**Kick-off: right-angle servo axis with holding brake**

Builders of packaging and assembly machines keep asking us for one small drive unit they can bolt behind a machine plate, with the motor lying along the plate. We will supply a servo motor with a right-angle gearhead and a holding brake, about 2,000 a year.

**Performance**
- Output: 2.9 Nm rated, 12.7 Nm peak, 1,600 rpm top speed; overall ratio 5:1.
- Cycles average up to 500 rpm at rated torque, in 40 °C air, on a metal frame. Case below 100 °C.
- Shaft load: 450 N radial, 20 mm from the mounting face, together with 230 N axial. Bearing life at least 10,000 h at top speed.
- Backlash at the output: 16 arcmin at most.
- With power lost, hold 6 Nm at the output.
- IP54.

**Fits and interfaces**
- Output, 60 mm gearhead pattern: pilot 40 h7, 3 high; four M5 on a 52 mm circle; shaft 14 h7, tip 35 mm from the face and usable over its last 30 mm, with a 5 x 5 x 25 key. The unit hangs from this face.
- The motor is also sold alone: 58 mm square frame, pilot 40 j6, four holes on a 63 mm circle, smooth shaft 9 k6 x 20. Alone, on a heat sink, it gives 520 W: 0.62 Nm at 8,000 rpm, with 2.7 Nm peak.
- Customers' drives: 400 V class, 24 V for the brake, 7 V 10 kHz resolver input, motor thermistor input. M23 plugs, eight-pin power and twelve-pin signal.
- Fitters must be able to turn each cable exit through half a turn without opening the unit.

**Envelope**
- 165 mm along the output shaft, 260 mm along the motor, 110 mm high, plugs off and cable exits facing the gearhead.
- 3.7 kg at most.

We have machining, gear cutting, grinding, presses, sheet metal, welding, moulding, die casting, coil winding, printing and painting in house or close by, and regular suppliers for forgings, heat treatment, electronics and catalogue parts.

The designer's answer:

**What the numbers ask**

The ratio turns 8,000 rpm into 1,600 rpm. At 94% efficiency, 2.7 Nm becomes 2.7 x 5 x 0.94 = 12.7 Nm. Two cases size the gearhead: that peak, and 450 N on the shaft 20 mm in front of the face. Heat sizes the duty. The motor alone may run at 520 W on a heat sink, but here it shares its case with gears.

**Where to turn the corner**

A single 5:1 bevel pair would be shortest. A 60 mm block takes a wheel of about 50 mm, which leaves a 10 mm pinion and 2.7 / 0.005 = 540 N on its teeth, with no room for a sound shaft inside it. So I split the work into a 1:1 bevel pair and a 5:1 planetary stage. With the planetary stage first, the bevels would carry 13.5 Nm, or 1,050 N at their 12.9 mm mean radius. With the bevels first they carry 210 N, so they come first.

The price is speed. The 30 mm pitch circle runs at π x 0.030 x 8,000 / 60 = 12.6 m/s, and cut straight teeth are good for about 5 m/s. The pair therefore has spiral teeth, 15 of module 2 and 6 mm wide, in case-hardened 16MnCr5, lapped together. Finer teeth would leave roots our cutters cannot reach.

The spiral angle is 25°. At peak torque it pushes each gear outward with 129 N on one flank and pulls it inward with 10 N on the other. A 25 N wave washer holds the sun shaft against that pull. At 30° the pull would be 23 N, and at 35° it would be 38 N.

**The planetary stage and the output shaft**

Sun 24, planets 36 and ring 96 teeth of module 0.5 give 1 + 96/24 = 5. Three planets share the load: 2.7 / (3 x 0.006) = 150 N a mesh, on 12 mm faces. The ring's teeth are broached straight into the steel housing, which saves a fit and a wall inside 60 mm.

Each planet pin takes about 300 N. The carrier is one piece of 42CrMo4 with the output shaft, with two cheeks on three posts, so each 5 mm pin is held at both ends. On a single plate the pin would bend to 300 x 6.6 / 12.3 = 161 MPa and tilt its planet.

Two 6203s side by side in the flange, 12 mm between centres, would put 1,480 N on the front one and last 2,800 h. Instead a 6203 in the flange and a 6904 in the block's spigot straddle the planets, 34.5 mm between centres. They carry 809 N and 359 N. With the 230 N axial load the 6203 sees about 860 N: (9,550 / 860)³ million turns, or 14,000 h at 1,600 rpm. Bending at the shaft's 14 mm step is 450 x 16 / 269 = 27 MPa. With peak torque and a notch factor of 3 that becomes about 150 MPa, under half the endurance of tempered 42CrMo4.

Backlash adds up from three places. The planetary teeth give 0.024 mm on a 15 mm radius, 5.5 arcmin. The bevels give 0.05 mm on 15 mm, divided by five, 2.3 arcmin. The needle bearings, at about 0.028 mm, give 6.4 arcmin. That makes about 14. One shim against the sun shaft's bearing sets the bevel mesh and can be changed with both shafts in place.

**Joining a smooth shaft**

The motor's shaft has no key, so the input shaft ends in a slit sleeve with a clamp ring and one M4 screw, reached through a plugged hole in the adapter. A bellows coupling would add length and another joint. At 4.2 Nm on the screw I estimate 8.4 Nm of grip against 2.7 Nm, to be tested. The motor's pilot has 0.04 mm of play in the adapter, so that the clamped shaft does the centring.

**Motor**

Nine teeth carry one coil each round a six-pole rotor. The rotor is 27 mm over its wrap in a 28 mm bore, with a 38 mm stack. Rated torque asks for a shear of 0.62 / (2π x 0.0135² x 0.038) = 14 kPa in the gap, moderate for a potted winding. Three 3.4 ohm coils in series make 10.2 ohm a phase, so 1.4 A at stall costs 3 x 1.4² x 10.2 = 60 W cold, and about 84 W at 120 °C.

The magnets stand in two rows turned 10° apart, half of the 20° cogging period. Each pulls outward with 0.0039 x 0.012 x 838² = 33 N at top speed, so glass tape backs the glue.

The brake and resolver are bought and sit behind the rear bearing. A brake on the output shaft would have to hold five times the torque. One turned holder reaches over the brake, centres it and carries the resolver.

**Making it at 2,000 a year**

The motor housing, rear housing and cap are die-cast A380. The rear housing alone has a connector pad, screw bosses and cored ways for the leads, which would be slow to mill. Castings need draft, and turning afterwards at every fit.

The gear block, adapter, flange and resolver holder are 6061-T6, milled or turned, because nearly every surface on them locates something. Aluminium also helps the mass limit. Shafts are turned and ground 42CrMo4, with C45 for the rotor. Laminations are stamped and the insulators and magnet cage moulded. Bearings, brake, resolver, connectors, magnets and standard parts are bought.

**Leads**

Both M23 elbows swivel on the pad. Leads run down through them into the rear housing, forward to the wiring board and thermistors, and backward to brake and resolver. Each has enough slack for its contact to be clicked into the insert in front of the elbow's mouth. The earth lead has its own screw and toothed washer on the casting.

**Assembly and service**

The sun shaft goes into the block first, with a mesh shim and its circlip. The input shaft follows, turning as it enters because the spiral teeth will not slide straight in. With both in place the backlash is measured and the mesh shim changed to suit. Then come the input shaft's own shim, the clamp ring and the adapter. The output stage is built on its flange and held to the block by four radial screws. The motor goes on last: clamp screw first, flange screws second. It comes off the same way without opening the gears. The upper two flange screws lie under the connector pad and need a ball-end driver.

**Check against the brief**

- Torque, speed, ratio: 2.9 and 12.7 Nm, 1,600 rpm, 5:1 by calculation. The 94% is an estimate without margin; if it measures lower, the motor's stack must grow. The motor's 520 W on a heat sink is to be tested.
- Duty and case: I set the limit at a mean of 3,000 rpm at the motor, 600 at the output, but even the 500 asked is not shown. There the hot winding makes about 71 W, the gears 10 W and the brake coil 8 W. If 70 W means a case at 90 °C, as I estimate, 89 W means 40 + 50 x 89 / 70 = 104 °C, over the 100 allowed. A longer stack, for which the envelope has 25 mm, or cooling fins must cure that; then to be tested. Continuous running at 2.9 Nm and 1,600 rpm would make over 110 W, which the unit cannot shed.
- Shaft loads and life: met, 14,000 h against 10,000 at the 6203, the most heavily loaded bearing. The pinion's 6003s, at 8,000 rpm, carry about 135 N at rated torque and last over 100,000 h.
- Backlash: about 14 arcmin by sum, against 16; to be tested, since distortion in hardening is not in it.
- Holding: met, 1.4 x 5 = 7 Nm against 6.
- IP54: to be tested. The gearhead relies on sealed bearings and sealant, without a lip seal. If dust or water passes the 6203, the flange needs one.
- Interfaces: met, with pilot 40 x 3, four M5 on 52 mm and key 5 x 5 x 25; on the motor 58 mm square, pilot 40, holes on 63 mm and shaft 9 x 20; the output shaft is 14 mm in diameter over its last 31 mm. The power contacts' order must be checked against the customer's plug.
- Cable exits: met, 200° each with the other facing the gearhead.
- Envelope: met, 147 x 234.5 x 99 mm within 165 x 260 x 110.
- Mass: 3.1 to 3.3 kg estimated, against 3.7; to be weighed.

Known trade-offs: the bevels need a lapping stand or an outside supplier, still to be chosen, and are replaced only as a pair. The motor housing is 1.5 mm thick at its relieved corners. The flange has only 0.85 mm outside its screw counterbores.

design.py (build123d, millimetres) builds the pieces and their assembly, and ends with product, the parts list, where each made piece names the folder of its shop programs. Its other words: bodies: what moves as one, the first standing still; joins: how the copies of a body hold; joints: a tree, each at 0 in the pose drawn; holds_by: the pair that keeps a setting, or hand, or load; stops: copies that meet at the end of a range; couples: gears, screws, belts and cables; cables: drawn only; order: each copy with the way it comes from, and how far; show: about six seconds of the product at work; stands: false if it is held, hung or bolted down; mounted: what a wall, door or bench holds; planet: wheels on a carrier; yearly: how many are made in a year; spec: the ratings, loads, sizes and flows of such a product; drives: what moves each axis; tools: tool points with their payload. Part 1 of 3:

FILE: design.py
"""Brake servo motor, 58 mm frame, on a 60 mm right-angle planetary gearhead, 5:1."""
from math import acos, asin, atan2, cos, degrees, hypot, lcm, log, pi, radians, sin, sqrt, tan

from build123d import *


# ---------------------------------------------------------------- common sizes
LEAD = 0.3  # lead-in chamfer
SLIP = 0.04  # a pilot is this much under its bore
REGISTER = 0.02  # the same where it centres gears, bearings or the resolver: H7/g6
BEARING_GRIP = 0.008  # k5 or m5 seat over the bore of a bearing
PRESS = 0.03  # a pressed shaft is this much over its hole
SLIDE = 0.02  # play in a keyed or clamped hub
PITCH = {2: 0.4, 2.5: 0.45, 3: 0.5, 4: 0.7, 5: 0.8}
CLEAR = {2: 2.4, 2.5: 2.7, 3: 3.4, 4: 4.5}
BEARINGS = {"608": (8, 22, 7), "6000": (10, 26, 8), "6003": (17, 35, 10), "6203": (17, 40, 12), "6904": (20, 37, 9)}
# Circlips by their seat: groove diameter, thickness, width at the back, width at the lugs
CLIPS = {7: (6.7, 0.8, 1.4, 2.5), 10: (9.6, 1, 1.8, 3.3), 17: (16.2, 1, 2.3, 3.8),  # DIN 471
         26: (27.2, 1.2, 2.8, 3.8), 35: (37, 1.5, 3.4, 5.4), 40: (42.5, 1.75, 3.9, 5.8)}  # DIN 472
CLIP_PLAY = 0.1
WAVE_GAP = 0.8  # a wave washer as fitted
CORD, GLAND_DEPTH, GLAND_WIDTH = 1.5, 1.15, 2.1  # O-rings and their grooves

# ---------------------------------------------------------------- gear block; sizes run from the point where the axes meet
BLOCK = 60
HALF = BLOCK / 2
BLOCK_FRONT, BLOCK_NECK, BLOCK_CHAMFER = 35, 40, 5
SPIGOT_D, SPIGOT_END = 52, 44.5
NECK_PILOT_D, NECK_PILOT_END = 44, 42.3
CHAMBER_D, CHAMBER_BACK, CHAMBER_SIDE = 33, -18, 6
SEAT_D, SEAT_W = BEARINGS["6003"][1:]
# Both bevel gears back onto a 6003. The pinion's bearings stand on the floor of their seat, and a shim under the adapter
# takes up their end play. A wave washer holds the wheel's bearing against the shim that sets the mesh, whichever flank drives;
# that shim lies under a circlip, and is changed with both shafts in place
SEAT_AT, MESH_SHIM, INPUT_SHIM, SHIM_BORE, SHIM_RANGE = 21.5, 0.5, 1, 25, 0.3
SEAT_FLOOR = SEAT_AT - SHIM_RANGE
TAIL_D, TAIL_W = BEARINGS["608"][1:]
TAIL_FLOOR = CHAMBER_BACK - TAIL_W - WAVE_GAP
BLOCK_CLIP_AT = SEAT_AT + SEAT_W + MESH_SHIM
CARRIER_HUB_D, MOUTH_D, MOUTH_W = BEARINGS["6904"]  # the carrier's rear bearing floats in the spigot, in line with the sun's
CARRIER_HUB_AT = SPIGOT_END - MOUTH_W
MOUTH_AT = CARRIER_HUB_AT - 0.5
RADIAL_AT, RADIAL_COUNT, RADIAL_HEAD, RADIAL_SUNK = 39.6, 4, 8, 0.3
ADAPTER_SCREWS = [(x, y) for x in (-24.5, 24.5) for y in (-11, 11)]
ADAPTER_THREAD = 10

# ---------------------------------------------------------------- motor adapter and clamp
MOTOR_AT = 56  # the motor's flange face
ADAPTER_LIP_D, ADAPTER_LIP_END, ADAPTER_ROOM_D = 31, 44, 36
ADAPTER_SEAT, ADAPTER_CBORE = 48, 8
ADAPTER_FLOOR = SEAT_AT + 2 * SEAT_W + INPUT_SHIM  # the floor bears on the shim, clear of the block's pilot
CLAMP_D, CLAMP_W, CLAMP_BORE, CLAMP_SLIT = 30, 9, 12, 1.5
CLAMP_AT, CLAMP_OFFSET, CLAMP_SEAT, CLAMP_SHELF, CLAMP_FILLET = 43.5, 9.5, 6.5, 5.5, 0.5  # the screw's lug stands on a neck of 2.7
CLAMP_FLAT, CLAMP_FLAT_ANGLE = 12.4, -30  # balances the slit and the screw's shelf
# A spring pin through the flat reaches into a hole in the sleeve: it keeps the slack ring on, with the slits in line
DOWEL_D, DOWEL_LENGTH, DOWEL_CLEAR, CLAMP_PIN_AT = 2, 8, 2.2, 4.8
ACCESS_D, PLUG_HEAD, PLUG_LENGTH, PLUG_RIB_D = 8, 10, 5, 8.6
SLEEVE_SLIT, SLEEVE_FLOOR = 1, 35
COLLAR_D = 21

# ---------------------------------------------------------------- spiral bevel pair, 1:1
# A left-hand pinion drives a right-hand gear. They are lapped together after hardening, and stay together as a matched set.
BEVEL_TEETH, BEVEL_MODULE = 15, 2  # 20 teeth of module 1.5 are too fine for the cutters
BEVEL_FACE, BEVEL_THINNING, BEVEL_TIP_D, BEVEL_FILLET = 6, 0.025, 32.4, 0.8
BEVEL_SPIRAL = 25  # the same from toe to heel; a steeper spiral would draw the gear into mesh against its wave washer
BEVEL_CROWN, BEVEL_RELIEF = 0.008, 0.8  # each flank is eased by this at toe and heel, and over this height at the tip; neither is drawn
BEVEL_CONE = BEVEL_TEETH * BEVEL_MODULE / sqrt(2)
BEVEL_MIDDLE = BEVEL_CONE - BEVEL_FACE / 2
BEVEL_ENTRY_LEAD = 240  # the pinion turns into mesh like a left-hand screw of this lead
BEVEL_BORE, BEVEL_FRONT, BEVEL_BACK, BEVEL_NOSE = 10, 11.8, 17.5, 9.5
BEVEL_KEY, BEVEL_KEY_LENGTH, BEVEL_KEY_DEPTH, BEVEL_KEYWAY_TO = 3, 8, 1.8, 6.4  # DIN 6885
BEVEL_GRIP = 0.02  # a light press; the key drives
BEVEL_KEY_AT = (BEVEL_FRONT + SEAT_AT) / 2
PRESSURE_ANGLE = 20

# ---------------------------------------------------------------- planetary stage
# Backlash at the output, from these teeth, the needles and the bevel pair, is 16 arcmin at most.
MODULE, SUN_TEETH, PLANET_TEETH, PLANET_COUNT, THINNING = 0.5, 24, 36, 3, 0.012
RING_TEETH = SUN_TEETH + 2 * PLANET_TEETH
RATIO = 1 + RING_TEETH / SUN_TEETH
ORBIT = MODULE * (SUN_TEETH + PLANET_TEETH) / 2
NEEDLE_D, NEEDLE_W, NEEDLE_CUP, NEEDLES = 9, 9, 0.5, 9  # HK0509: its drawn cup is the needles' race
NEEDLE_PLAY = 0.03  # the needles are drawn under size by this
PLANET_W, PLANET_BORE, PLANET_PLAY = 12, NEEDLE_D - 0.012, 0.1  # 9 N6
PIN_D, PIN_HOLE, PIN_LENGTH, WASHER_D, WASHER_T = 5, 4.97, 19.8, 12, 0.5
# The carrier is one piece: two cheeks on three posts, with a window for each planet. The pins are pressed flush with both cheeks.
CARRIER_D, CARRIER_BORE, CARRIER_AT = 42, 15, SPIGOT_END + 0.5
CARRIER_END = CARRIER_AT + PIN_LENGTH
BAY_W, BAY_ACROSS, BAY_FLOOR, BAY_CORNER = PLANET_W + 2 * (PLANET_PLAY + WASHER_T), 22, 3.5, 3.2
BAY_MIDDLE = (CARRIER_AT + CARRIER_END) / 2
PLANET_AT = BAY_MIDDLE - PLANET_W / 2
SUN_W, SUN_SHANK_D, SUN_SHANK, SUN_SOCKET, SUN_NOSE_D = 13.4, 8, 12, 13, 14
SUN_SETBACK = 1.2  # the sun shaft's nose stays behind the planets' teeth, with any mesh shim and the carrier's end play
SUN_AT = PLANET_AT - SUN_SETBACK

# ---------------------------------------------------------------- ring housing, output flange and shaft
RING_END, FACE_AT, SHAFT_OUT = 69, 82, 35
RING_TEETH_FROM, RING_TEETH_TO = 45.2, 62
OUT_PILOT_D, OUT_PILOT_H = 40, 3  # output face of the 60 mm gearhead pattern: pilot 40 h7
OUT_HOLE_CIRCLE, OUT_THREAD = 52, 8  # four M5
# The flange slips into the ring, so that nothing squeezes its bearing seat; a dowel clocks it and eight screws hold it
FLANGE_AT, FLANGE_SPIGOT_D, DOWEL_R, DOWEL_ANGLE = CARRIER_END + 0.5, 49.4, 27.3, 180
FLANGE_SCREW, FLANGE_SCREW_COUNT, FLANGE_SCREW_R, FLANGE_SCREW_AT, FLANGE_CBORE, FLANGE_THREAD = 2.5, 8, 26.8, 76, 4.7, 6
# A 6203 between a lip and a circlip locates the carrier, and with the 6904 it straddles the planets on a span of 34.5.
OUT_SEAT_D, OUT_SEAT_W = BEARINGS["6203"][1:]
OUT_BEARING_AT, OUT_LIP_D, OUT_BOSS_D = 68.5, 35, 23
OUT_CLIP_AT = OUT_BEARING_AT + OUT_SEAT_W
# DIN 988 shims under its two circlips are picked at assembly, to leave 0.05 of play at most; the circlips bear on their outer flanks
OUT_SHIM, FLANGE_SHIM_BORE, SHAFT_SHIM_D = 0.3, 28, 24
SHAFT_D, SHAFT_USABLE, SHAFT_THREAD = 14, 30, 12.5  # 14 h7 with a DIN 332 M5 centre; its two cones are one countersink
SHAFT_END, OUT_COLLAR_END = FACE_AT + SHAFT_OUT, 86
KEY, KEY_LENGTH, KEY_DEPTH, KEY_AT = 5, 25, 3, 101.5  # DIN 6885 A 5 x 5 x 25
KEYWAY = KEY - 0.02  # P9
KEY_LEAN = 30  # from the top toward the front

# ---------------------------------------------------------------- motor; sizes run rearward from its flange face
FRAME = 58
FLAT = FRAME / 2
CAST_STOCK = 0.4  # on the castings' machined faces
HOUSING_END, REAR_END, CAP_END = 81, 109.5, 148.5
PILOT_D, PILOT_H, PILOT_RECESS_D = 40, 2.5, 33  # IEC 72 flange: pilot 40 j6, holes on a 63 circle
BOLT_CIRCLE, BOLT_HOLE, BOLT_SPOT_D, BOLT_SEAT = 63, 4.8, 7.5, 6.5
FLANGE_T, FLANGE_CORNER, SIDE_DRAFT = 7.5, 24, 1
RIB_HALF, RELIEF = 17.5, (21, 17.9)
FRONT_WALL, HUB_D, HUB_END, FRONT_LIP_D, FRONT_BEARING_AT = 4, 33, 14.5, 22, 3
FRONT_SEAT_D, FRONT_SEAT_W = BEARINGS["6000"][1:]
WINDING_ROOM_D, CORE_DRAFT = 49.4, 1.1
MOTOR_SHAFT_D, MOTOR_SHAFT_OUT = 9, 20  # 9 k6 x 20, smooth
CORNER_SCREW = (26.7, 14.6)
CORNER_SCREWS = [(i * CORNER_SCREW[0], j * CORNER_SCREW[1]) for i in (-1, 1) for j in (-1, 1)]
CAP_SCREWS = [(y, x) for x, y in CORNER_SCREWS]
EAR_T, M2_THREAD, CAP_THREAD = 3, 6, 4

# Stator: nine teeth, one coil on each
STATOR_D, STATOR_BORE, BOND_GAP = 52, 28, 0.1
STACK_AT, LAMINATIONS, LAMINATION_T = 23, 76, 0.5
STACK = LAMINATIONS * LAMINATION_T
SLOTS, TOOTH_W, SLOT_FROM, SLOT_TO, SLOT_OPENING, SLOT_CORNER = 9, 5, 15.2, 21.8, 2, 0.5
STATOR_TURN = 90
LINER_T, STACK_HOLE, STACK_HOLE_R = 0.25, 1.6, 23.3
INSULATOR_D, INSULATOR_BORE, INSULATOR_T, INSULATOR_H = 48.6, 28.2, 2.5, 8.3  # the liners run through both, 2.5 past the iron
WEDGE_LENGTH, WEDGE_WING = 46, 3  # a folded strip shuts each slot and parts its two phases; its wings end this far from the teeth's middle
POST_W, POST_H, PEG_D, PEG_H, PEG_R, PEG_ANGLES = 7.6, 6.3, 1.1, 2, 23.65, (20, 200)
COIL_GAP, TAIL_WIRE, TAIL_R, TAIL_ANGLE = 0.3, 0.6, 19.3, 9
BOARD_D, BOARD_BORE, BOARD_T, BOARD_AT = 50.6, 29, 1.6, STACK_AT + STACK + INSULATOR_H
BOARD_WIRE_HOLE, BOARD_LEAD_HOLE, BOARD_PEG_HOLE, LEAD_PAD_R = 0.9, 1, 1.3, 22.4
# Three sleeved thermistors lie between the end turns of W and U, V and W, U and V
SENSOR_D, SENSOR_WALL, SENSOR_LENGTH, SENSOR_AT, SENSOR_R, SENSOR_ANGLES = 3, 0.5, 6, 65.6, 19.3, (340, 300, 260)

# Rotor: core and shaft are one piece. A cage places two rows of six magnets, half a cogging period apart
CORE_D, MAGNET_T, MAGNET_ARC, MAGNET_LENGTH, POLES, WRAP_T = 21.4, 2.5, 52, 19, 6, 0.3
SKEW = 180 / lcm(SLOTS, POLES)
CAGE_T, CAGE_FINGER, CAGE_PLAY = 1, 4, 0.05
CAGE_AT = STACK_AT + (STACK - CAGE_T) / 2
MAGNET_ROWS = [(CAGE_AT - MAGNET_LENGTH, -SKEW / 2), (CAGE_AT + CAGE_T, SKEW / 2)]  # start and turn
MAGNETS_FROM, MAGNETS_TO = MAGNET_ROWS[0][0], MAGNET_ROWS[1][0] + MAGNET_LENGTH
BALANCE_W, BALANCE_D = 5, 24  # a bare land at each end is drilled to balance the rotor to G2.5; the front one stops the magnets
HUB_BORE, RESOLVER_BORE = 7, 6

# Rear housing with the connector pad
REAR_R, REAR_DRAFT, REAR_EDGE, SIDE_HALF, PAD_HALF = 29, 0.6, 1.4, 11.5, 27
PAD_ROUND, PAD_THROAT, THROAT_ANGLE, SCALLOP_D = 4, 3.5, 39, 4.4
REAR_SPIGOT, REAR_ROOM_D, REAR_GLAND_AT = 5.5, 46.6, 77.3
REAR_WALL_AT, BRAKE_AT = 100.5, 104
REAR_HUB_D, REAR_HUB_AT, REAR_BEARING_AT, REAR_LIP_D = 27, 91, 92, 17
BOSS_D, BOSS_AT, EARTH_R, EARTH_ANGLE = 7, 94, 17, 168  # the earth terminal and its washer lie clear of the cast hub
LUG_T, LOCK_T, LUG_ANGLE = 0.8, 0.4, 270  # the earth terminal and its lock washer
WINDOW, WINDOW_R, WINDOW_ANGLES = (4, 11), 20.9, (49, 131)  # ways for the resolver and brake leads
BRAKE_ROOM_D, BRAKE_PILOT_D, BRAKE_PILOT_H = 47, 20, 1.5
CAP_PILOT_D, CAP_PILOT, CAP_GLAND_D, LEAD_HOLE, LEAD_HOLE_FLOOR = 51, 2.5, 54.6, (11, 15, 3), 13
FOOT_CORE, FOOT_CORE_D = (13.6, -25.4), 4

# Rear cap
CAP_FLANGE_T, CAP_FLANGE_R, CAP_R, CAP_HALF, CAP_DRAFT, CAP_EDGE, CAP_FLANGE_EDGE, CAP_ROOT = 3, 28.7, 27.2, 10.2, 1, 2, 0.7, 0.7
CAP_BORE, CAP_FLOOR_T, CAP_CORE_DRAFT = 48.8, 2.2, 1.4

# Brake and resolver
BRAKE_D, BRAKE_LENGTH, BRAKE_BORE, BRAKE_SCREW_R, BRAKE_ANGLES = 40, 20, 13, 16.5, (90, 210, 330)
BRAKE_PLATE_T, DISC_D, DISC_T, ARMATURE_T, BRAKE_GAP = 2, 27.5, 2.5, 2.9, 0.1
ARMATURE_BORE = 15  # clears the hub's corners and covers the magnet's inner pole
DISC_AT = BRAKE_AT + BRAKE_PLATE_T
ARMATURE_AT = DISC_AT + DISC_T
BRAKE_BODY_AT = ARMATURE_AT + ARMATURE_T + BRAKE_GAP
BRAKE_END = BRAKE_AT + BRAKE_LENGTH
BRAKE_COIL, BRAKE_POCKET, SLEEVE_D = (21, 28), 9.5, 4.8
BRAKE_SPRING_D, BRAKE_SPRING_WIRE, BRAKE_SPRING_R = 4, 0.8, 17
HUB_SQUARE, BRAKE_HUB_AT, BRAKE_HUB_W = 11, 104, 7
HUB_KEY, HUB_KEY_LENGTH, HUB_KEY_DEPTH, HUB_KEY_AT = 2, 6, 1.2, BRAKE_HUB_AT + BRAKE_HUB_W / 2  # DIN 6885
HOLDER_D, HOLDER_FLAT, HOLDER_BORE, HOLDER_SEAT, HOLDER_CBORE = 45.6, 20.3, 9, 1.3, 6
# The holder's skirt goes over the brake and pilots in the rear housing: it centres both the resolver and the brake's magnet
SKIRT_AT, SKIRT_PILOT_END, SKIRT_BORE, SKIRT_SEAT_AT, SKIRT_SLOT = BRAKE_AT + 0.3, 108, 41, 118, 8
RESOLVER_D, RESOLVER_AT, RESOLVER_BAND, RESOLVER_W, RESOLVER_ROTOR_D = 37, 128.5, 9.5, 16, 20.4  # size 15
CLEAT_R, CLEAT_D, CLEAT_T, CLEAT_HEEL, CLEAT_ANGLES = 20.7, 7, 1, 0.4, (115, 235, 355)
END_RECESS_D, END_RECESS, END_WASHER, END_THREAD = 12, 3, (9, 3.2, 0.8), 8  # an end screw clamps the resolver's rotor to its shoulder
END_WASHER_AT = RESOLVER_AT + RESOLVER_W - END_RECESS
ROTOR_END = END_WASHER_AT - 0.3

# M23 swivel connectors; heights run from the pad, lengths from the swivel axis
SOCKET_X, SOCKET_AT, SOCKET_SCREW = 14.25, 95.1, 9.9
BASE, BASE_T, BASE_H, BASE_NECK, BASE_NOTCH = 25, 2.7, 9.8, 13, 7.3
JOURNAL_D, JOURNAL_END, BASE_BORE, BASE_SEAL = 20, 17, 15, 18
BEAD_D, BEAD_AT = 21.4, 15  # keeps the elbow on its base
BARREL_R, BARREL_Z, BARREL_BACK, BARREL_FRONT = 13.3, 25.8, 12.3, 22
SPINE_HALF, SPINE_TOP, BACK_HALF, MOUTH, MOUTH_END = 5.9, 39.6, 8.5, 23, 43  # M23 x 1
ARCH_R, ARCH_TOP, FLUTE_R = 17.5, 36.6, 2.05  # a screw and its driver pass down each flute of the back
ARROW = [(-1.5, 16.8), (0, 18.8), (1.5, 16.8), (1.5, 17.9), (0, 20.2), (-1.5, 17.9)]  # raised; the plug's own arrow is set to it
RIBS = [(7.2, 37.2, -2, 17), (9.5, 34.8, -4, 16.5), (11.1, 32.8, -5, 16), (12.2, 30.6, -3, 15.5)]  # grip ribs: across, height, from, to
INSERT_D, INSERT_AT, INSERT_END, CONTACT_AT, CONTACT_END = 19, 18, 32, 15, 40
LATCH_AT, LATCH_W, LATCH_BARB, LATCH_SLOT, CONTACT_COLLAR = 29, 2, 0.4, (7.6, 8.3), (22, 24, 0.8)  # the insert's two latches; a contact's collar
HAIRPIN_AT, LOOP_AT = 82.5, 77  # the leads' slack lies in the rear housing
BUNDLE, LEAD_BEND, LEAD_RUN_R = 0.55, 3.5, 21.2  # the wires close up in the elbow; their bends, in diameters; their ring in the housing
LEAD_SLEEVE = (9, 8.4, 10)  # outside, inside, length
SWIVEL_IN, SWIVEL_OUT = 5, 195  # the elbows meet at both ends of their swing


# ================================================================ sketch and feature helpers
def polar(r, angle):
    return r * cos(radians(angle)), r * sin(radians(angle))


def turned(x, y, angle):
    return polar(hypot(x, y), degrees(atan2(y, x)) + angle)


def contour(start, *lands, bore=False):
    """(radius, z) points of a stepped round from its lands (diameter, end[, chamfer]), with every outer corner chamfered."""
    points, way = [], -1 if bore else 1
    for k, (d, end, *size) in enumerate(lands):
        lead = size[0] if size else LEAD
        cuts = [min(lead, max(way * (d - lands[j][0]) / 2, 0)) if 0 <= j < len(lands) else lead for j in (k - 1, k + 1)]
        corners = [(d / 2 - way * cuts[0], start), (d / 2, start + cuts[0]), (d / 2, end - cuts[1]), (d / 2 - way * cuts[1], end)]
        points += corners
        start = end
    return [p for p, q in zip(points, [None] + points) if q is None or hypot(p[0] - q[0], p[1] - q[1]) > 1e-6]


def turn(outer, inner=None, mode=Mode.ADD, plane=Plane.XZ):
    """Revolves an outer contour, less an inner one, about the plane's upright."""
    inner = inner or [(0, outer[0][1]), (0, outer[-1][1])]
    with BuildSketch(plane) as section:
        with BuildLine():
            Polyline(*outer, *inner[::-1], close=True)
        make_face()
    revolve(section.sketch, Axis(plane.origin, plane.y_dir), mode=mode)


def ring(outside, inside, start, end, mode=Mode.ADD, plane=Plane.XZ):
    turn([(outside / 2, start), (outside / 2, end)], [(inside / 2, start), (inside / 2, end)], mode, plane)


def clip_groove(seat, face, way):
    """(diameter, from, to) of the groove for a circlip that bears on face and lies on that side of it."""
    d, thickness = CLIPS[seat][:2]
    return (d, *sorted((face, face + way * (thickness + CLIP_PLAY))))


def groove(d, start, end, seat, plane=Plane.XZ):
    ring(*sorted((d, seat + (1 if seat > d else -1)), reverse=True), start, end, Mode.SUBTRACT, plane)


def holes(plane, places, d, depth):
    """Holes that run from the plane against its normal."""
    with BuildSketch(plane) as circles:
        with Locations(*places):
            Circle(d / 2)
    extrude(circles.sketch, -depth, dir=plane.z_dir, mode=Mode.SUBTRACT)


def drill_depth(size, thread):
    return thread + 2 * PITCH[size]


def tapped(plane, places, size, thread):
    """Blind threads, with the core hole that runs on below them."""
    holes(plane, places, size, thread)
    holes(plane, places, size - PITCH[size], drill_depth(size, thread))


def facing(z, up=True):
    """The plane at that height; one that looks down keeps x, so its y is reversed."""
    return Plane((0, 0, z), (1, 0, 0), (0, 0, 1 if up else -1))


def keyway(shaft, at, width, length, depth):
    with BuildSketch(Plane((shaft / 2 - depth, 0, at), (0, 0, 1), (1, 0, 0))) as slot:
        SlotOverall(length, width)
    extrude(slot.sketch, depth + 1, mode=Mode.SUBTRACT)


def belt(circles, z=0):
    """The face inside a line that runs anticlockwise round circles (x, y, r); a negative r is a hollow corner."""
    runs = []
    for (x0, y0, r0), (x1, y1, r1) in zip(circles, circles[1:] + circles[:1]):
        lean = (r0 - r1) / hypot(x1 - x0, y1 - y0)
        normal = atan2(y1 - y0, x1 - x0) - (acos(lean) if abs(lean) < 1 - 1e-9 else pi * (lean < 0))
        runs.append((normal, Vector(x0 + r0 * cos(normal), y0 + r0 * sin(normal), z), Vector(x1 + r1 * cos(normal), y1 + r1 * sin(normal), z)))
    edges = []
    for (x, y, r), (come, _, start), (go, end, onward) in zip(circles, runs[-1:] + runs, runs):
        middle = come + ((go - come) % (2 * pi) if r > 0 else -((come - go) % (2 * pi))) / 2
        if r:
            edges.append(Edge.make_three_point_arc(start, (x + r * cos(middle), y + r * sin(middle), z), end))
        if (onward - end).length > 1e-5:
            edges.append(Edge.make_line(end, onward))
    return Face(Wire(edges))


def blend(big, corner, r, side):
    """The hollow corner of radius r between the round of radius big and a corner circle."""
    x, y, radius = corner
    apart = hypot(x, y)
    swing = acos((apart**2 + (big + r) ** 2 - (radius + r) ** 2) / (2 * apart * (big + r)))
    return (*polar(big + r, degrees(atan2(y, x) + side * swing)), -r)


def quarter(big, flat, side_half, top_half, edge, hollow):
    """Circles for a quarter of a round that carries a raised flat at its side and one on top."""
    side = (flat - edge, side_half - edge, edge)
    top = (top_half - edge, flat - edge, edge)
    rise = (top_half + hollow, sqrt((big + hollow) ** 2 - (top_half + hollow) ** 2), -hollow)
    return [side, blend(big, side, hollow, 1), (0, 0, big), rise if rise[1] < top[1] else blend(big, top, hollow, -1), top]


def all_round(upper, lower=None):
    """Four quarters from the upper right one, and the lower right one (drawn as an upper) if it differs."""
    lower = lower or upper
    return (upper + [(-x, y, r) for x, y, r in upper[::-1]] + [(-x, -y, r) for x, y, r in lower] + [(x, -y, r) for x, y, r in lower[::-1]])


def grown(circles, by):
    return [(x, y, r + by) for x, y, r in circles]


def drafted(circles, start, end, draft, mode=Mode.ADD):
    """A prism that has this outline at start and leans in by draft toward end."""
    loft([belt(circles, start), belt(grown(circles, -abs(end - start) * tan(radians(draft))), end)], ruled=True, mode=mode)


def half_tooth(teeth, module, r, thinning):
    """Half the angle that an involute tooth spans at radius r."""
    pitch_r, pressure = teeth * module / 2, radians(PRESSURE_ANGLE)
    roll = acos(min(pitch_r * cos(pressure) / r, 1))
    return (pi * module / 2 - thinning) / (2 * pitch_r) + tan(pressure) - pressure - tan(roll) + roll


def spur_flank(teeth, inside=False):
    """(radius, half angle) at foot, middle and tip of a tooth; of a gap, in a ring."""
    pitch_r = teeth * MODULE / 2
    low, high = pitch_r - MODULE, pitch_r + MODULE * (1.25 if inside else 1)
    return [(r, degrees(half_tooth(teeth, MODULE, r, -THINNING if inside else THINNING))) for r in (low, pitch_r, high)]


def spur(teeth, z, inside=False):
    """The face of a spur gear with a tooth on x; of a ring's opening, with one of the ring's teeth on x."""
    flank, step, edges = spur_flank(teeth, inside), 360 / teeth, []
    for k in range(teeth):
        at = (k + inside / 2) * step
        up = [(*polar(r, at - a), z) for r, a in flank]
        down = [(*polar(r, at + a), z) for r, a in flank[::-1]]
        onward = (*polar(flank[0][0], at + step - flank[0][1]), z)
        root = (*polar(MODULE * (teeth / 2 - 1.25), at + step / 2), z)  # the hob leaves it round
        edges += [Edge.make_three_point_arc(*up), Edge.make_line(up[-1], down[0]), Edge.make_three_point_arc(*down),
                  Edge.make_line(down[-1], onward) if inside else Edge.make_three_point_arc(down[-1], root, onward)]
    return Face(Wire(edges))


# ================================================================ gearhead
ALONG_X = Plane((0, 0, 0), (0, 1, 0), (0, 0, -1))  # sections of the block: radius, then distance along the output axis
ALONG_NECK = Plane((0, 0, 0), (1, 0, 0), (0, 0, -1))  # the same toward the motor
BLOCK_BORE = contour(TAIL_FLOOR - 1, (TAIL_D, CHAMBER_BACK), (CHAMBER_D, SEAT_FLOOR, 0), (SEAT_D, MOUTH_AT), (MOUTH_D, SPIGOT_END, 0.5), bore=True)
NECK_BORE = contour(CHAMBER_SIDE, (CHAMBER_D - 0.2, SEAT_AT, 0), (SEAT_D, NECK_PILOT_END), bore=True)
BLOCK_GROOVE = clip_groove(SEAT_D, BLOCK_CLIP_AT - CLIP_PLAY, 1)  # the circlip bears on its outer flank


def make_gear_block():
    c = BLOCK_CHAMFER
    with BuildPart() as block:
        with BuildSketch(facing(-HALF)):
            Polygon((-HALF, -BLOCK_NECK), (HALF, -BLOCK_NECK), (HALF, -HALF), (BLOCK_FRONT, -HALF), (BLOCK_FRONT, HALF), (-HALF, HALF), align=None)
        extrude(amount=BLOCK)
        # Chamfers round top and bottom; they stop at the two joint faces
        for up in (1, -1):
            for side, start, end in ((1, -HALF, BLOCK_FRONT), (-1, HALF, BLOCK_FRONT)):
                with BuildSketch(Plane.YZ.offset(start)):
                    Polygon((side * HALF, up * HALF), (side * (HALF - c), up * HALF), (side * HALF, up * (HALF - c)), align=None)
                extrude(amount=end - start, dir=(1, 0, 0), mode=Mode.SUBTRACT)
            for side, start in ((-1, -HALF), (1, HALF)):
                with BuildSketch(Plane.XZ.offset(start)):
                    Polygon((side * HALF, up * HALF), (side * (HALF - c), up * HALF), (side * HALF, up * (HALF - c)), align=None)
                extrude(amount=BLOCK_NECK - start, dir=(0, -1, 0), mode=Mode.SUBTRACT)
            turn([(0, HALF - c), (c, HALF)], [(0, HALF)], Mode.SUBTRACT, Plane((HALF, -HALF, 0), (1, 0, 0), (0, -up, 0)))
        for d, start, end, plane in ((SPIGOT_D, BLOCK_FRONT, SPIGOT_END, ALONG_X), (NECK_PILOT_D, BLOCK_NECK, NECK_PILOT_END, ALONG_NECK)):
            turn(contour(start - 1, (d - REGISTER, end, 0.5)), plane=plane)
        # Gear chamber with the bearing seats of both shafts and of the carrier
        turn([(TAIL_D / 2, TAIL_FLOOR), *BLOCK_BORE[2:]], mode=Mode.SUBTRACT, plane=ALONG_X)
        turn(NECK_BORE, mode=Mode.SUBTRACT, plane=ALONG_NECK)
        groove(*BLOCK_GROOVE, SEAT_D, ALONG_X)
        for k in range(RADIAL_COUNT):
            out = Vector(0, *polar(1, k * 360 / RADIAL_COUNT))
            holes(Plane(Vector(RADIAL_AT, 0, 0) + out * HALF, z_dir=out), [(0, 0)], 4, HALF - MOUTH_D / 2 + 1)
        tapped(Plane.XZ.offset(BLOCK_NECK), ADAPTER_SCREWS, 4, ADAPTER_THREAD)
    return block.part


BOLTS = [polar(BOLT_CIRCLE / 2, 45 + 90 * k) for k in range(4)]
ADAPTER_OUTLINE = all_round([(HALF, HALF - BLOCK_CHAMFER, 0), (HALF - BLOCK_CHAMFER, HALF, 0)])
ADAPTER_PILOT_D = PILOT_D + SLIP  # F7, for the motor's j6 pilot; the play lets the clamped shaft centre the motor
ADAPTER_BORE = contour(BLOCK_NECK, (NECK_PILOT_D, ADAPTER_FLOOR), (ADAPTER_LIP_D, ADAPTER_LIP_END, 0), (ADAPTER_ROOM_D, MOTOR_AT - PILOT_H - 0.5, 0), (ADAPTER_PILOT_D, MOTOR_AT), bore=True)
CLAMP_MIDDLE = CLAMP_AT + CLAMP_W / 2


def make_motor_adapter():
    with BuildPart() as adapter:
        extrude(belt(ADAPTER_OUTLINE, BLOCK_NECK), MOTOR_AT - BLOCK_NECK, dir=(0, 0, 1))
        turn(ADAPTER_BORE, mode=Mode.SUBTRACT)
        holes(facing(MOTOR_AT), ADAPTER_SCREWS, CLEAR[4], MOTOR_AT - BLOCK_NECK)
        holes(facing(MOTOR_AT), ADAPTER_SCREWS, ADAPTER_CBORE, MOTOR_AT - ADAPTER_SEAT)
        holes(facing(MOTOR_AT), BOLTS, 4, MOTOR_AT - BLOCK_NECK)
        holes(Plane((-CLAMP_OFFSET, HALF, CLAMP_MIDDLE), z_dir=(0, 1, 0)), [(0, 0)], ACCESS_D, HALF - 8)  # key to the clamp screw
    return adapter.part


GEAR_SEAT = BEVEL_BORE + BEVEL_GRIP
GEAR_GROOVE = clip_groove(BEVEL_BORE, BEVEL_FRONT, -1)
JOURNAL_17 = BEARINGS["6003"][0] + BEARING_GRIP
INPUT_OUTER = contour(BEVEL_NOSE, (GEAR_SEAT, SEAT_AT + 0.2), (JOURNAL_17, SEAT_AT + 2 * SEAT_W), (COLLAR_D, CLAMP_AT), (CLAMP_BORE - SLIDE, CLAMP_AT + CLAMP_W))
CLAMP_PIN_WAY = (*polar(1, CLAMP_FLAT_ANGLE), 0)
SLEEVE_BORE = MOTOR_SHAFT_D + SLIDE  # F7, for a k6 motor shaft
INPUT_BORE = contour(SLEEVE_FLOOR - 2, (SLEEVE_BORE, CLAMP_AT + CLAMP_W, 0.5), bore=True)[1:]


def make_input_shaft():
    with BuildPart() as shaft:
        turn(INPUT_OUTER)
        turn(INPUT_BORE, mode=Mode.SUBTRACT)
        groove(*GEAR_GROOVE, GEAR_SEAT)
        keyway(BEVEL_BORE, BEVEL_KEY_AT, BEVEL_KEY, BEVEL_KEY_LENGTH, BEVEL_KEY_DEPTH)
        with BuildSketch(facing(CLAMP_AT + 0.5)):
            Rectangle(COLLAR_D, SLEEVE_SLIT)  # in line with the clamp ring's slit
        extrude(amount=CLAMP_W, mode=Mode.SUBTRACT)
        holes(Plane((*polar(CLAMP_BORE, CLAMP_FLAT_ANGLE), CLAMP_MIDDLE), z_dir=CLAMP_PIN_WAY), [(0, 0)], DOWEL_CLEAR, CLAMP_BORE)
    return shaft.part


CLAMP_OUTER = contour(0, (CLAMP_D, CLAMP_W))
CLAMP_INNER = contour(0, (CLAMP_BORE, CLAMP_W), bore=True)


def make_clamp_ring():
    with BuildPart() as clamp:
        turn(CLAMP_OUTER, CLAMP_INNER)
        top = Plane((-CLAMP_OFFSET, CLAMP_D / 2, CLAMP_W / 2), z_dir=(0, 1, 0))
        holes(top, [(0, 0)], CLEAR[4], CLAMP_D / 2)
        holes(top, [(0, 0)], 4, CLAMP_D)
        with BuildSketch():
            Rectangle(CLAMP_D, CLAMP_SLIT, align=(Align.MAX, Align.CENTER))
            with Locations((-CLAMP_SHELF, CLAMP_SEAT)):  # shelf for the screw's head
                RectangleRounded(CLAMP_D, CLAMP_D, CLAMP_FILLET, align=(Align.MAX, Align.MIN))
            with PolarLocations(CLAMP_FLAT, 1, CLAMP_FLAT_ANGLE):
                Rectangle(CLAMP_D, CLAMP_D, align=(Align.MIN, Align.CENTER))
        extrude(amount=CLAMP_W, mode=Mode.SUBTRACT)
        holes(Plane((*polar(CLAMP_D, CLAMP_FLAT_ANGLE), CLAMP_W / 2), z_dir=CLAMP_PIN_WAY), [(0, 0)], DOWEL_D, CLAMP_D)
    return clamp.part


def on_back_cone(height, scale=1):
    """(radius, z) of the point that stands this high over the pitch cone at the large end."""
    return scale * (BEVEL_CONE + height) / sqrt(2), scale * (BEVEL_CONE - height) / sqrt(2)


BEVEL_SMALL = 1 - BEVEL_FACE / BEVEL_CONE
BEVEL_ROOT, BEVEL_FORM, BEVEL_TIP = -1.2 * BEVEL_MODULE, -0.6 * BEVEL_MODULE, BEVEL_MODULE  # the flank works from its form height up
BEVEL_HEIGHTS = (BEVEL_FORM, -0.9, -0.4, 0.3, 1.2, BEVEL_TIP + 0.3)
BEVEL_SECTIONS = range(8, 20, 2)  # along the axis, from before the toe to behind the heel
BEVEL_ROOT_ROUND = ((0.15, 0.75), (0.7, 1))  # height over the root, and share of the gap's width
BEVEL_BASE = asin(cos(atan2(tan(radians(PRESSURE_ANGLE)), cos(radians(BEVEL_SPIRAL)))) / sqrt(2))  # base cone; the pressure angle is square to the tooth
BEVEL_OUTER = [on_back_cone(BEVEL_TIP, BEVEL_SMALL), on_back_cone(BEVEL_TIP, BEVEL_TIP_D / 2 / on_back_cone(BEVEL_TIP)[0]),
               (BEVEL_TIP_D / 2, BEVEL_CONE * sqrt(2) - BEVEL_TIP_D / 2), (BEVEL_CONE * sqrt(2) - BEVEL_BACK, BEVEL_BACK),
               *contour(BEVEL_BACK - LEAD, (COLLAR_D, SEAT_AT))[1:]]
BEVEL_INNER = [(BEVEL_CONE * BEVEL_SMALL * sqrt(2) - BEVEL_FRONT, BEVEL_FRONT), *contour(BEVEL_FRONT, (BEVEL_BORE, SEAT_AT), bore=True)]


def spherical_involute(height):
    """How far round the axis the flank has come from its base cone, at this height over the pitch cone."""
    cone = atan2(*on_back_cone(height))
    return acos(cos(cone) / cos(BEVEL_BASE)) / sin(BEVEL_BASE) - acos(tan(BEVEL_BASE) / tan(cone))


def bevel_flank(height, side):
    """A point on side 1 or -1 of a gap on x, at the large end. Under the form height the gap keeps its width."""
    working = max(height, BEVEL_FORM)
    half = (pi / 2 + BEVEL_THINNING / BEVEL_MODULE) / BEVEL_TEETH + spherical_involute(working) - spherical_involute(0)
    r, z = on_back_cone(height)
    return Vector(*polar(r, side * degrees(half) * on_back_cone(working)[0] / r), z)


def on_spiral(point):
    """Turns a point about the axis onto the right-hand spiral, by its distance from the apex."""
    return point.rotate(Axis.Z, degrees(sqrt(2) * tan(radians(BEVEL_SPIRAL)) * log(point.length / BEVEL_MIDDLE)))


def bevel_gap():
    """The room between two spiral bevel teeth."""
    flanks = [[bevel_flank(height, side) for height in BEVEL_HEIGHTS] for side in (1, -1)]
    rounds = [[bevel_flank(BEVEL_ROOT + rise, side * share) for rise, share in BEVEL_ROOT_ROUND] for side in (1, -1)]
    floor = [flanks[1][0], *rounds[1][::-1], bevel_flank(BEVEL_ROOT, 0), *rounds[0], flanks[0][0]]
    sections = []
    for z in BEVEL_SECTIONS:
        left, right, root = ([on_spiral(p * (z / p.Z)) for p in points] for points in (*flanks, floor))
        sections.append(Wire([Edge.make_spline(left), Edge.make_line(left[-1], right[-1]), Edge.make_spline(right[::-1]), Edge.make_spline(root)]))
    return Solid.make_loft(sections)


def make_bevel_gear():
    """Right-hand. Its origin is the apex of its cone, and at mid-face a tooth stands on x, over the keyway."""
    gap = bevel_gap()
    with BuildPart() as gear:
        turn(BEVEL_OUTER, BEVEL_INNER)
        fillet(gear.edges().filter_by(GeomType.CIRCLE).filter_by_position(Axis.Z, BEVEL_BACK, BEVEL_BACK).sort_by(SortBy.RADIUS)[0], BEVEL_FILLET)
        with PolarLocations(0, BEVEL_TEETH, 180):
            add(gap, mode=Mode.SUBTRACT)
        with BuildSketch():
            Rectangle(BEVEL_KEYWAY_TO, BEVEL_KEY, align=(Align.MIN, Align.CENTER))
        extrude(amount=SEAT_AT, mode=Mode.SUBTRACT)
    return gear.part


def make_bevel_pinion():
    """The gear's left-hand mate."""
    gear = make_bevel_gear()
    with BuildPart() as pinion:
        mirror(gear, Plane.XZ)
    return pinion.part


JOURNAL_8 = BEARINGS["608"][0] + BEARING_GRIP
SUN_SHAFT_OUTER = contour(CHAMBER_BACK - TAIL_W, (JOURNAL_8, CHAMBER_BACK), (BEVEL_BORE - 0.2, BEVEL_NOSE, 0), (GEAR_SEAT, SEAT_AT + 0.2),
                          (JOURNAL_17, SEAT_AT + SEAT_W), (COLLAR_D, SEAT_AT + SEAT_W + 3), (SUN_NOSE_D, SUN_AT))
SUN_SHAFT_BORE = contour(SUN_AT - SUN_SOCKET - 2, (SUN_SHANK_D, SUN_AT, 0.5), bore=True)[1:]


def make_sun_shaft():
    with BuildPart() as shaft:
        turn(SUN_SHAFT_OUTER)
        turn(SUN_SHAFT_BORE, mode=Mode.SUBTRACT)
        groove(*GEAR_GROOVE, GEAR_SEAT)
        keyway(BEVEL_BORE, BEVEL_KEY_AT, BEVEL_KEY, BEVEL_KEY_LENGTH, BEVEL_KEY_DEPTH)
    return shaft.part


SUN_OUTER = contour(-SUN_SHANK, (SUN_SHANK_D + PRESS, 0, 0.5), (MODULE * (SUN_TEETH + 2), SUN_W, 0.3))
PLANET_OUTER = contour(0, (MODULE * (PLANET_TEETH + 2), PLANET_W))
PLANET_INNER = contour(0, (PLANET_BORE, PLANET_W), bore=True)


def tooth_ends(outer, width):
    """Chamfers both ends of the teeth, so that they slide into mesh."""
    tip = max(r for r, _ in outer)
    for z, way in ((0, 1), (width, -1)):
        turn([(tip - LEAD, z), (tip + LEAD, z + way * 2 * LEAD)], [(tip + LEAD, z)], Mode.SUBTRACT)


def make_sun():
    with BuildPart() as sun:
        extrude(spur(SUN_TEETH, 0), SUN_W, dir=(0, 0, 1))
        tooth_ends(SUN_OUTER, SUN_W)
        turn(SUN_OUTER[:3])
    return sun.part


def make_planet():
    with BuildPart() as planet:
        extrude(spur(PLANET_TEETH, 0), PLANET_W, dir=(0, 0, 1))
        tooth_ends(PLANET_OUTER, PLANET_W)
        turn(PLANET_INNER, mode=Mode.SUBTRACT)
    return planet.part


PLANET_ANGLES = [k * 360 / PLANET_COUNT for k in range(PLANET_COUNT)]
PINS = [polar(ORBIT, a) for a in PLANET_ANGLES]
CARRIER_JOURNAL = CARRIER_HUB_D + BEARING_GRIP
CARRIER_OUTER = contour(CARRIER_HUB_AT, (CARRIER_JOURNAL, SPIGOT_END), (OUT_BOSS_D, CARRIER_AT, 0.2), (CARRIER_D, CARRIER_END), (OUT_BOSS_D, OUT_BEARING_AT),
                        (JOURNAL_17, OUT_COLLAR_END), (SHAFT_D, SHAFT_END, 0.5))
SUN_ROOM_END = BAY_MIDDLE + BAY_W / 2 + 0.5
CARRIER_INNER = contour(CARRIER_HUB_AT, (CARRIER_BORE, SUN_ROOM_END + 1, 0.5), bore=True)[:2] + [(CARRIER_BORE / 2, SUN_ROOM_END)]
CARRIER_GROOVE = clip_groove(17, OUT_CLIP_AT + OUT_SHIM - CLIP_PLAY, 1)
CENTRE_D = 7  # countersink of the shaft's end thread

def make_carrier_shaft():
    with BuildPart() as carrier:
        turn(CARRIER_OUTER)
        turn(CARRIER_INNER, mode=Mode.SUBTRACT)
        groove(*CARRIER_GROOVE, JOURNAL_17)
        for angle in PLANET_ANGLES:
            with BuildSketch(Plane((*polar(BAY_FLOOR, angle), BAY_MIDDLE), (0, 0, 1), (*polar(1, angle), 0))):
                RectangleRounded(BAY_W, BAY_ACROSS, BAY_CORNER)
            extrude(amount=CARRIER_D / 2, mode=Mode.SUBTRACT)
        for x, y in PINS:
            turn(contour(CARRIER_AT, (PIN_HOLE, CARRIER_END + 1), bore=True)[:3], mode=Mode.SUBTRACT, plane=Plane((x, y, 0), (1, 0, 0), (0, -1, 0)))
        keyway(SHAFT_D, KEY_AT, KEYWAY, KEY_LENGTH, KEY_DEPTH)
        tapped(facing(SHAFT_END), [(0, 0)], 5, SHAFT_THREAD)
        turn([(2, SHAFT_END - CENTRE_D / 2 + 2), (CENTRE_D / 2, SHAFT_END)], mode=Mode.SUBTRACT)
    return carrier.part


RING_OUTER = contour(BLOCK_FRONT, (BLOCK, RING_END))
RING_INNER = contour(BLOCK_FRONT, (SPIGOT_D, RING_TEETH_FROM, 0.5), (MODULE * (RING_TEETH - 2), RING_TEETH_TO, 0), (FLANGE_SPIGOT_D, RING_END), bore=True)
RING_BLANK = [(r - 0.1, z) if r < MODULE * RING_TEETH / 2 else (r, z) for r, z in RING_INNER]  # the broach sizes the tips
DOWEL, DOWEL_HOLE = polar(DOWEL_R, DOWEL_ANGLE), DOWEL_LENGTH / 2
FLANGE_SCREWS = [polar(FLANGE_SCREW_R, (k + 0.5) * 360 / FLANGE_SCREW_COUNT) for k in range(FLANGE_SCREW_COUNT)]


def make_ring_housing():
    head = RADIAL_HEAD / 2 + RADIAL_SUNK
    with BuildPart() as countersink:
        turn([(CLEAR[4] / 2, SPIGOT_D / 2 - 1), (CLEAR[4] / 2, HALF - head + CLEAR[4] / 2), (head + 0.2, HALF + 0.2)], plane=Plane((0, 0, RADIAL_AT), (0, -1, 0), (0, 0, 1)))
    with BuildPart() as housing:
        turn(RING_OUTER, RING_BLANK)
        with PolarLocations(0, RADIAL_COUNT):
            add(countersink.part, mode=Mode.SUBTRACT)
        extrude(spur(RING_TEETH, RING_TEETH_FROM, inside=True), RING_TEETH_TO - RING_TEETH_FROM, dir=(0, 0, 1), mode=Mode.SUBTRACT)
        holes(facing(RING_END), [DOWEL], DOWEL_CLEAR, DOWEL_HOLE + 1)
        tapped(facing(RING_END), FLANGE_SCREWS, FLANGE_SCREW, FLANGE_THREAD)
    return housing.part


FLANGE_OUTER = contour(FLANGE_AT, (FLANGE_SPIGOT_D - REGISTER, RING_END, 0.5), (BLOCK, FACE_AT), (OUT_PILOT_D, FACE_AT + OUT_PILOT_H))
FLANGE_INNER = contour(FLANGE_AT, (OUT_SEAT_D, OUT_CLIP_AT), (OUT_LIP_D, FACE_AT + OUT_PILOT_H), bore=True)
FLANGE_GROOVE = clip_groove(OUT_SEAT_D, OUT_BEARING_AT - OUT_SHIM + CLIP_PLAY, -1)
OUT_HOLES = [polar(OUT_HOLE_CIRCLE / 2, 45 + 90 * k) for k in range(4)]


def make_output_flange():
    with BuildPart() as flange:
        turn(FLANGE_OUTER, FLANGE_INNER)
        groove(*FLANGE_GROOVE, OUT_SEAT_D)
        tapped(facing(FACE_AT), OUT_HOLES, 5, OUT_THREAD)
        holes(facing(FACE_AT), FLANGE_SCREWS, FLANGE_CBORE, FACE_AT - FLANGE_SCREW_AT)
        holes(facing(FACE_AT), FLANGE_SCREWS, CLEAR[FLANGE_SCREW], FACE_AT - RING_END)
        holes(facing(RING_END, up=False), [DOWEL], DOWEL_D, DOWEL_HOLE)
    return flange.part


# ================================================================ motor castings
def side_at(y):
    """The side flats lean in from the die's parting."""
    return FLAT - y * tan(radians(SIDE_DRAFT))


def housing_outline(corner):
    right = corner + [(-x, y, r) for x, y, r in corner[::-1]]
    return [(FLAT, 0, 0), *right, (-FLAT, 0, 0), *[(-x, -y, r) for x, y, r in right]]


def housing_shell(front=0, rear=HOUSING_END):
    """The outside of the motor housing as cast: a square tube with relieved corners behind a flange."""
    with BuildPart() as shell:
        with BuildSketch(facing(front)) as tube:
            add(belt(housing_outline([(side_at(RIB_HALF), RIB_HALF, 0), (*RELIEF, 0), (*RELIEF[::-1], 0), (RIB_HALF, FLAT, 0)])))
            fillet([v for v in tube.vertices() if abs(v.Y) > 1], 1.5)
        extrude(amount=rear - front)
        lean = FLAT * tan(radians(SIDE_DRAFT))
        with BuildPart() as flange:
            with BuildSketch(facing(front)) as plate:
                add(belt(housing_outline([(side_at(FLANGE_CORNER), FLANGE_CORNER, 0), (FLANGE_CORNER, FLAT, 0)])))
                fillet([v for v in plate.vertices() if abs(v.Y) > 1], 2)
            extrude(amount=FLANGE_T - front)
            with BuildSketch(Plane.YZ):
                Polygon((-FLAT, FLANGE_T - lean), (0, FLANGE_T), (FLAT, FLANGE_T - lean), (FLAT, FLANGE_T + 1), (-FLAT, FLANGE_T + 1), align=None)
            extrude(amount=FLAT, both=True, mode=Mode.SUBTRACT)
    return shell.part


def rounded_turn(points, radius, corners, mode):
    """Revolves a closed section in which the corners named by their index are rounded."""
    with BuildSketch(Plane.XZ) as section:
        with BuildLine():
            Polyline(*points, close=True)
        make_face()
        fillet([v for v in section.vertices() if any(hypot(v.X - points[k][0], v.Y - points[k][1]) < 1e-4 for k in corners)], radius)
    revolve(section.sketch, Axis.Z, mode=mode)


def winding_room(end):
    """Section of the cored room round the front bearing's hub, out to end."""
    slope = tan(radians(CORE_DRAFT))
    return [(0, HUB_END), (HUB_D / 2, HUB_END), (HUB_D / 2 + 0.6, FRONT_WALL), (WINDING_ROOM_D / 2 - (STACK_AT - FRONT_WALL) * slope, FRONT_WALL),
            (WINDING_ROOM_D / 2 + (end - STACK_AT) * slope, end), (0, end)]


PILOT_OUTER = contour(-PILOT_H, (PILOT_D, 1))[:2] + [(PILOT_D / 2, 0)]
PILOT_INNER = [(PILOT_RECESS_D / 2, -PILOT_H), (PILOT_RECESS_D / 2, 0)]
FRONT_SEAT = contour(0, (FRONT_SEAT_D, FRONT_BEARING_AT + FRONT_SEAT_W), (FRONT_LIP_D, HUB_END, 0), bore=True)  # open to the front, and true to the pilot
STATOR_SEAT = contour(STACK_AT - 1, (STATOR_D, HOUSING_END, 0.5), bore=True)[2:]
FRONT_GROOVE = clip_groove(FRONT_SEAT_D, FRONT_BEARING_AT, -1)


def make_motor_housing():
    shell = housing_shell()
    with BuildPart() as housing:
        add(shell)
        turn(PILOT_OUTER, PILOT_INNER)
        rounded_turn(winding_room(STACK_AT), 1.5, (1, 2, 3), Mode.SUBTRACT)
        turn([(STATOR_D / 2, STACK_AT), *STATOR_SEAT], mode=Mode.SUBTRACT)
        turn(FRONT_SEAT, mode=Mode.SUBTRACT)
        groove(*FRONT_GROOVE, FRONT_SEAT_D)
        holes(facing(FLANGE_T), BOLTS, BOLT_HOLE, FLANGE_T)
        holes(facing(FLANGE_T), BOLTS, BOLT_SPOT_D, FLANGE_T - BOLT_SEAT)
        tapped(facing(HOUSING_END), CORNER_SCREWS, 2, M2_THREAD)
    return housing.part


def rear_shell(front=HOUSING_END, rear=REAR_END, top=FLAT):
    """The outside of the rear housing as cast: a round with two flats, a foot, the connector pad and four ears."""
    lower = quarter(REAR_R, FLAT - 0.1, SIDE_HALF, RIB_HALF + 0.2, REAR_EDGE + 0.2, 1.2)
    throat = (*polar(REAR_R + PAD_THROAT, THROAT_ANGLE), -PAD_THROAT)
    upper = lower[:3] + [throat, (PAD_HALF - PAD_ROUND, FLAT - 0.6, PAD_ROUND)]
    slope = tan(radians(REAR_DRAFT))
    with BuildPart() as shell:
        drafted(grown(all_round(upper, lower), (REAR_END - front) * slope), front, REAR_END + CAST_STOCK, REAR_DRAFT)
        fillet(shell.edges().group_by(Axis.Z)[-1], REAR_EDGE)
        if rear < REAR_END + CAST_STOCK:
            split(bisect_by=facing(rear, up=False))
        split(bisect_by=Plane((0, top, 0), z_dir=(0, -1, 0)))
        drafted(all_round([(FLAT - 2, RIB_HALF - 1.8, 2)]), front, HOUSING_END + EAR_T, 2)
        for x, y in CORNER_SCREWS:  # room for the screws' heads
            with Locations((x, y, HOUSING_END + EAR_T)):
                Cone(SCALLOP_D / 2, SCALLOP_D / 2 + 0.3, rear - HOUSING_END, align=(Align.CENTER, Align.CENTER, Align.MIN), mode=Mode.SUBTRACT)
    return shell.part


BRAKE_SCREWS = [polar(BRAKE_SCREW_R, a) for a in BRAKE_ANGLES]
EARTH = polar(EARTH_R, EARTH_ANGLE)
REAR_FRONT = HOUSING_END - REAR_SPIGOT
SOCKET_SCREWS = [(side * SOCKET_X + i * SOCKET_SCREW, SOCKET_AT + j * SOCKET_SCREW) for side in (-1, 1) for i in (-1, 1) for j in (-1, 1)]
SOCKET_THREAD = 4
PAD = Plane((0, FLAT, 0), (1, 0, 0), (0, 1, 0))  # its y runs forward


def lead_room(front):
    """The cored room for the leads, round the rear bearing's hub and the screw bosses."""
    slope = tan(radians(2))
    with BuildPart() as room:
        rounded_turn([(0, front), (REAR_ROOM_D / 2 + (REAR_FRONT - front) * slope, front), (REAR_ROOM_D / 2 - (REAR_WALL_AT - REAR_FRONT) * slope, REAR_WALL_AT),
                      (REAR_HUB_D / 2 + 0.5, REAR_WALL_AT), (REAR_HUB_D / 2, REAR_HUB_AT), (0, REAR_HUB_AT)], 1, (2, 3, 4), Mode.ADD)
        for screw_r, angle in [(BRAKE_SCREW_R, a) for a in BRAKE_ANGLES] + [(EARTH_R, EARTH_ANGLE)]:
            drafted([(*polar(r, angle), BOSS_D / 2) for r in (REAR_HUB_D / 2, screw_r)], REAR_WALL_AT + 0.5, BOSS_AT, 3, Mode.SUBTRACT)
    return room.part


def lead_windows(end=BRAKE_AT):
    with BuildPart() as windows:
        for angle in WINDOW_ANGLES:
            ends = [(*turned(WINDOW_R, side * (WINDOW[1] - WINDOW[0]) / 2, angle), WINDOW[0] / 2) for side in (-1, 1)]
            drafted(grown(ends, (end - BRAKE_AT) * tan(radians(3))), end, REAR_WALL_AT - 1.5, 3)
    return windows.part


def lead_holes(top=FLAT):
    """The cored ways from the connectors into the room."""
    wider = (top - FLAT) * tan(radians(3))
    with BuildPart() as ways:
        with BuildSketch(PAD.offset(top - FLAT)):
            with Locations(*[(side * SOCKET_X, -SOCKET_AT) for side in (-1, 1)]):
                RectangleRounded(LEAD_HOLE[0] + 2 * wider, LEAD_HOLE[1] + 2 * wider, LEAD_HOLE[2] + wider)
        extrude(amount=LEAD_HOLE_FLOOR - top, taper=3)
    return ways.part


def foot_cores(front=HOUSING_END):
    """Cored holes that thin the heavy corners of the foot."""
    with BuildPart() as pins:
        with BuildSketch(facing(front)):
            with Locations(*[(side * FOOT_CORE[0], FOOT_CORE[1]) for side in (-1, 1)]):
                Circle(FOOT_CORE_D / 2 + (HOUSING_END - front) * tan(radians(1.5)))
        extrude(amount=REAR_WALL_AT + 1 - front, taper=1.5)
    return pins.part


REAR_SPIGOT_OUTER = contour(REAR_FRONT, (STATOR_D - SLIP, HOUSING_END + 1, 0.5))[:2] + [((STATOR_D - SLIP) / 2, HOUSING_END)]
REAR_GLAND = (STATOR_D - 2 * GLAND_DEPTH, REAR_GLAND_AT, REAR_GLAND_AT + GLAND_WIDTH)
REAR_FLOOR = REAR_BEARING_AT + TAIL_W + WAVE_GAP
REAR_SEAT = contour(REAR_HUB_AT, (TAIL_D, REAR_FLOOR, 0.5), (REAR_LIP_D, BRAKE_AT + BRAKE_PILOT_H, 0), bore=True)
BRAKE_ROOM = contour(BRAKE_AT, (BRAKE_ROOM_D, REAR_END - CAP_PILOT, 0), (CAP_PILOT_D, REAR_END - GLAND_DEPTH), (CAP_GLAND_D, REAR_END, 0), bore=True)
BRAKE_PILOT = contour(BRAKE_AT - LEAD, (BRAKE_PILOT_D - SLIP, BRAKE_AT + BRAKE_PILOT_H))[1:]


def make_rear_housing():
    shell, cores = rear_shell(), (lead_room(REAR_FRONT), lead_windows(), lead_holes(), foot_cores())
    with BuildPart() as housing:
        add(shell)
        turn(REAR_SPIGOT_OUTER)
        groove(*REAR_GLAND, STATOR_D)
        turn(BRAKE_ROOM, mode=Mode.SUBTRACT)
        turn(BRAKE_PILOT)
        for core in cores:
            add(core, mode=Mode.SUBTRACT)
        turn(REAR_SEAT, mode=Mode.SUBTRACT)
        holes(facing(HOUSING_END + EAR_T), CORNER_SCREWS, CLEAR[2], EAR_T)
        tapped(facing(REAR_END), CAP_SCREWS, 2, CAP_THREAD)
        holes(facing(BRAKE_AT), BRAKE_SCREWS + [EARTH], 3, BRAKE_AT - BOSS_AT)
        tapped(PAD, [(x, -z) for x, z in SOCKET_SCREWS if abs(x) < SOCKET_X], 2, SOCKET_THREAD)
        holes(PAD, [(x, -z) for x, z in SOCKET_SCREWS if abs(x) > SOCKET_X], 2, 7)
    return housing.part


def cap_shell(front=REAR_END):
    """The outside of the cap as cast: a cup with four raised flats, on a thin flange."""
    base = REAR_END + CAP_FLANGE_T
    with BuildPart() as shell:
        drafted(all_round(quarter(CAP_R - 0.1, CAP_R, CAP_HALF, CAP_HALF, CAP_EDGE + 0.7, CAP_ROOT + 0.2)), base, CAP_END, CAP_DRAFT)
        fillet(shell.edges().group_by(Axis.Z)[-1], CAP_EDGE)
        drafted(grown(all_round(quarter(CAP_FLANGE_R, FLAT, SIDE_HALF, RIB_HALF, 1.5, 1)), (REAR_END - front) * tan(radians(2))), front, base, 2)
        fillet(shell.faces().filter_by(Axis.Z).filter_by_position(Axis.Z, base - 0.01, base + 0.01)[0].outer_wire().edges(), CAP_FLANGE_EDGE)
        fillet(shell.faces().filter_by(Axis.Z).filter_by_position(Axis.Z, base - 0.01, base + 0.01)[0].inner_wires()[0].edges(), CAP_ROOT)
    return shell.part


def cap_room(front):
    slope, floor = tan(radians(CAP_CORE_DRAFT)), CAP_END - CAP_FLOOR_T
    return [(0, front), (CAP_BORE / 2 - (front - REAR_END) * slope, front), (CAP_BORE / 2 - (floor - REAR_END) * slope, floor), (0, floor)]


CAP_FRONT = REAR_END - CAP_PILOT + 0.3
CAP_SPIGOT = contour(CAP_FRONT, (CAP_PILOT_D - 0.1, REAR_END + 1))[:2] + [((CAP_PILOT_D - 0.1) / 2, REAR_END)]


def make_rear_cap():
    shell = cap_shell()
    with BuildPart() as cap:
        add(shell)
        turn(CAP_SPIGOT)
        rounded_turn(cap_room(CAP_FRONT), 1, (2,), Mode.SUBTRACT)
        holes(facing(REAR_END + CAP_FLANGE_T), CAP_SCREWS, CLEAR[2], CAP_FLANGE_T)
    return cap.part


# ================================================================ stator and rotor
HALF_SLOT = 180 / SLOTS
STACK_HOLES = [polar(STACK_HOLE_R, 120 * k) for k in range(3)]
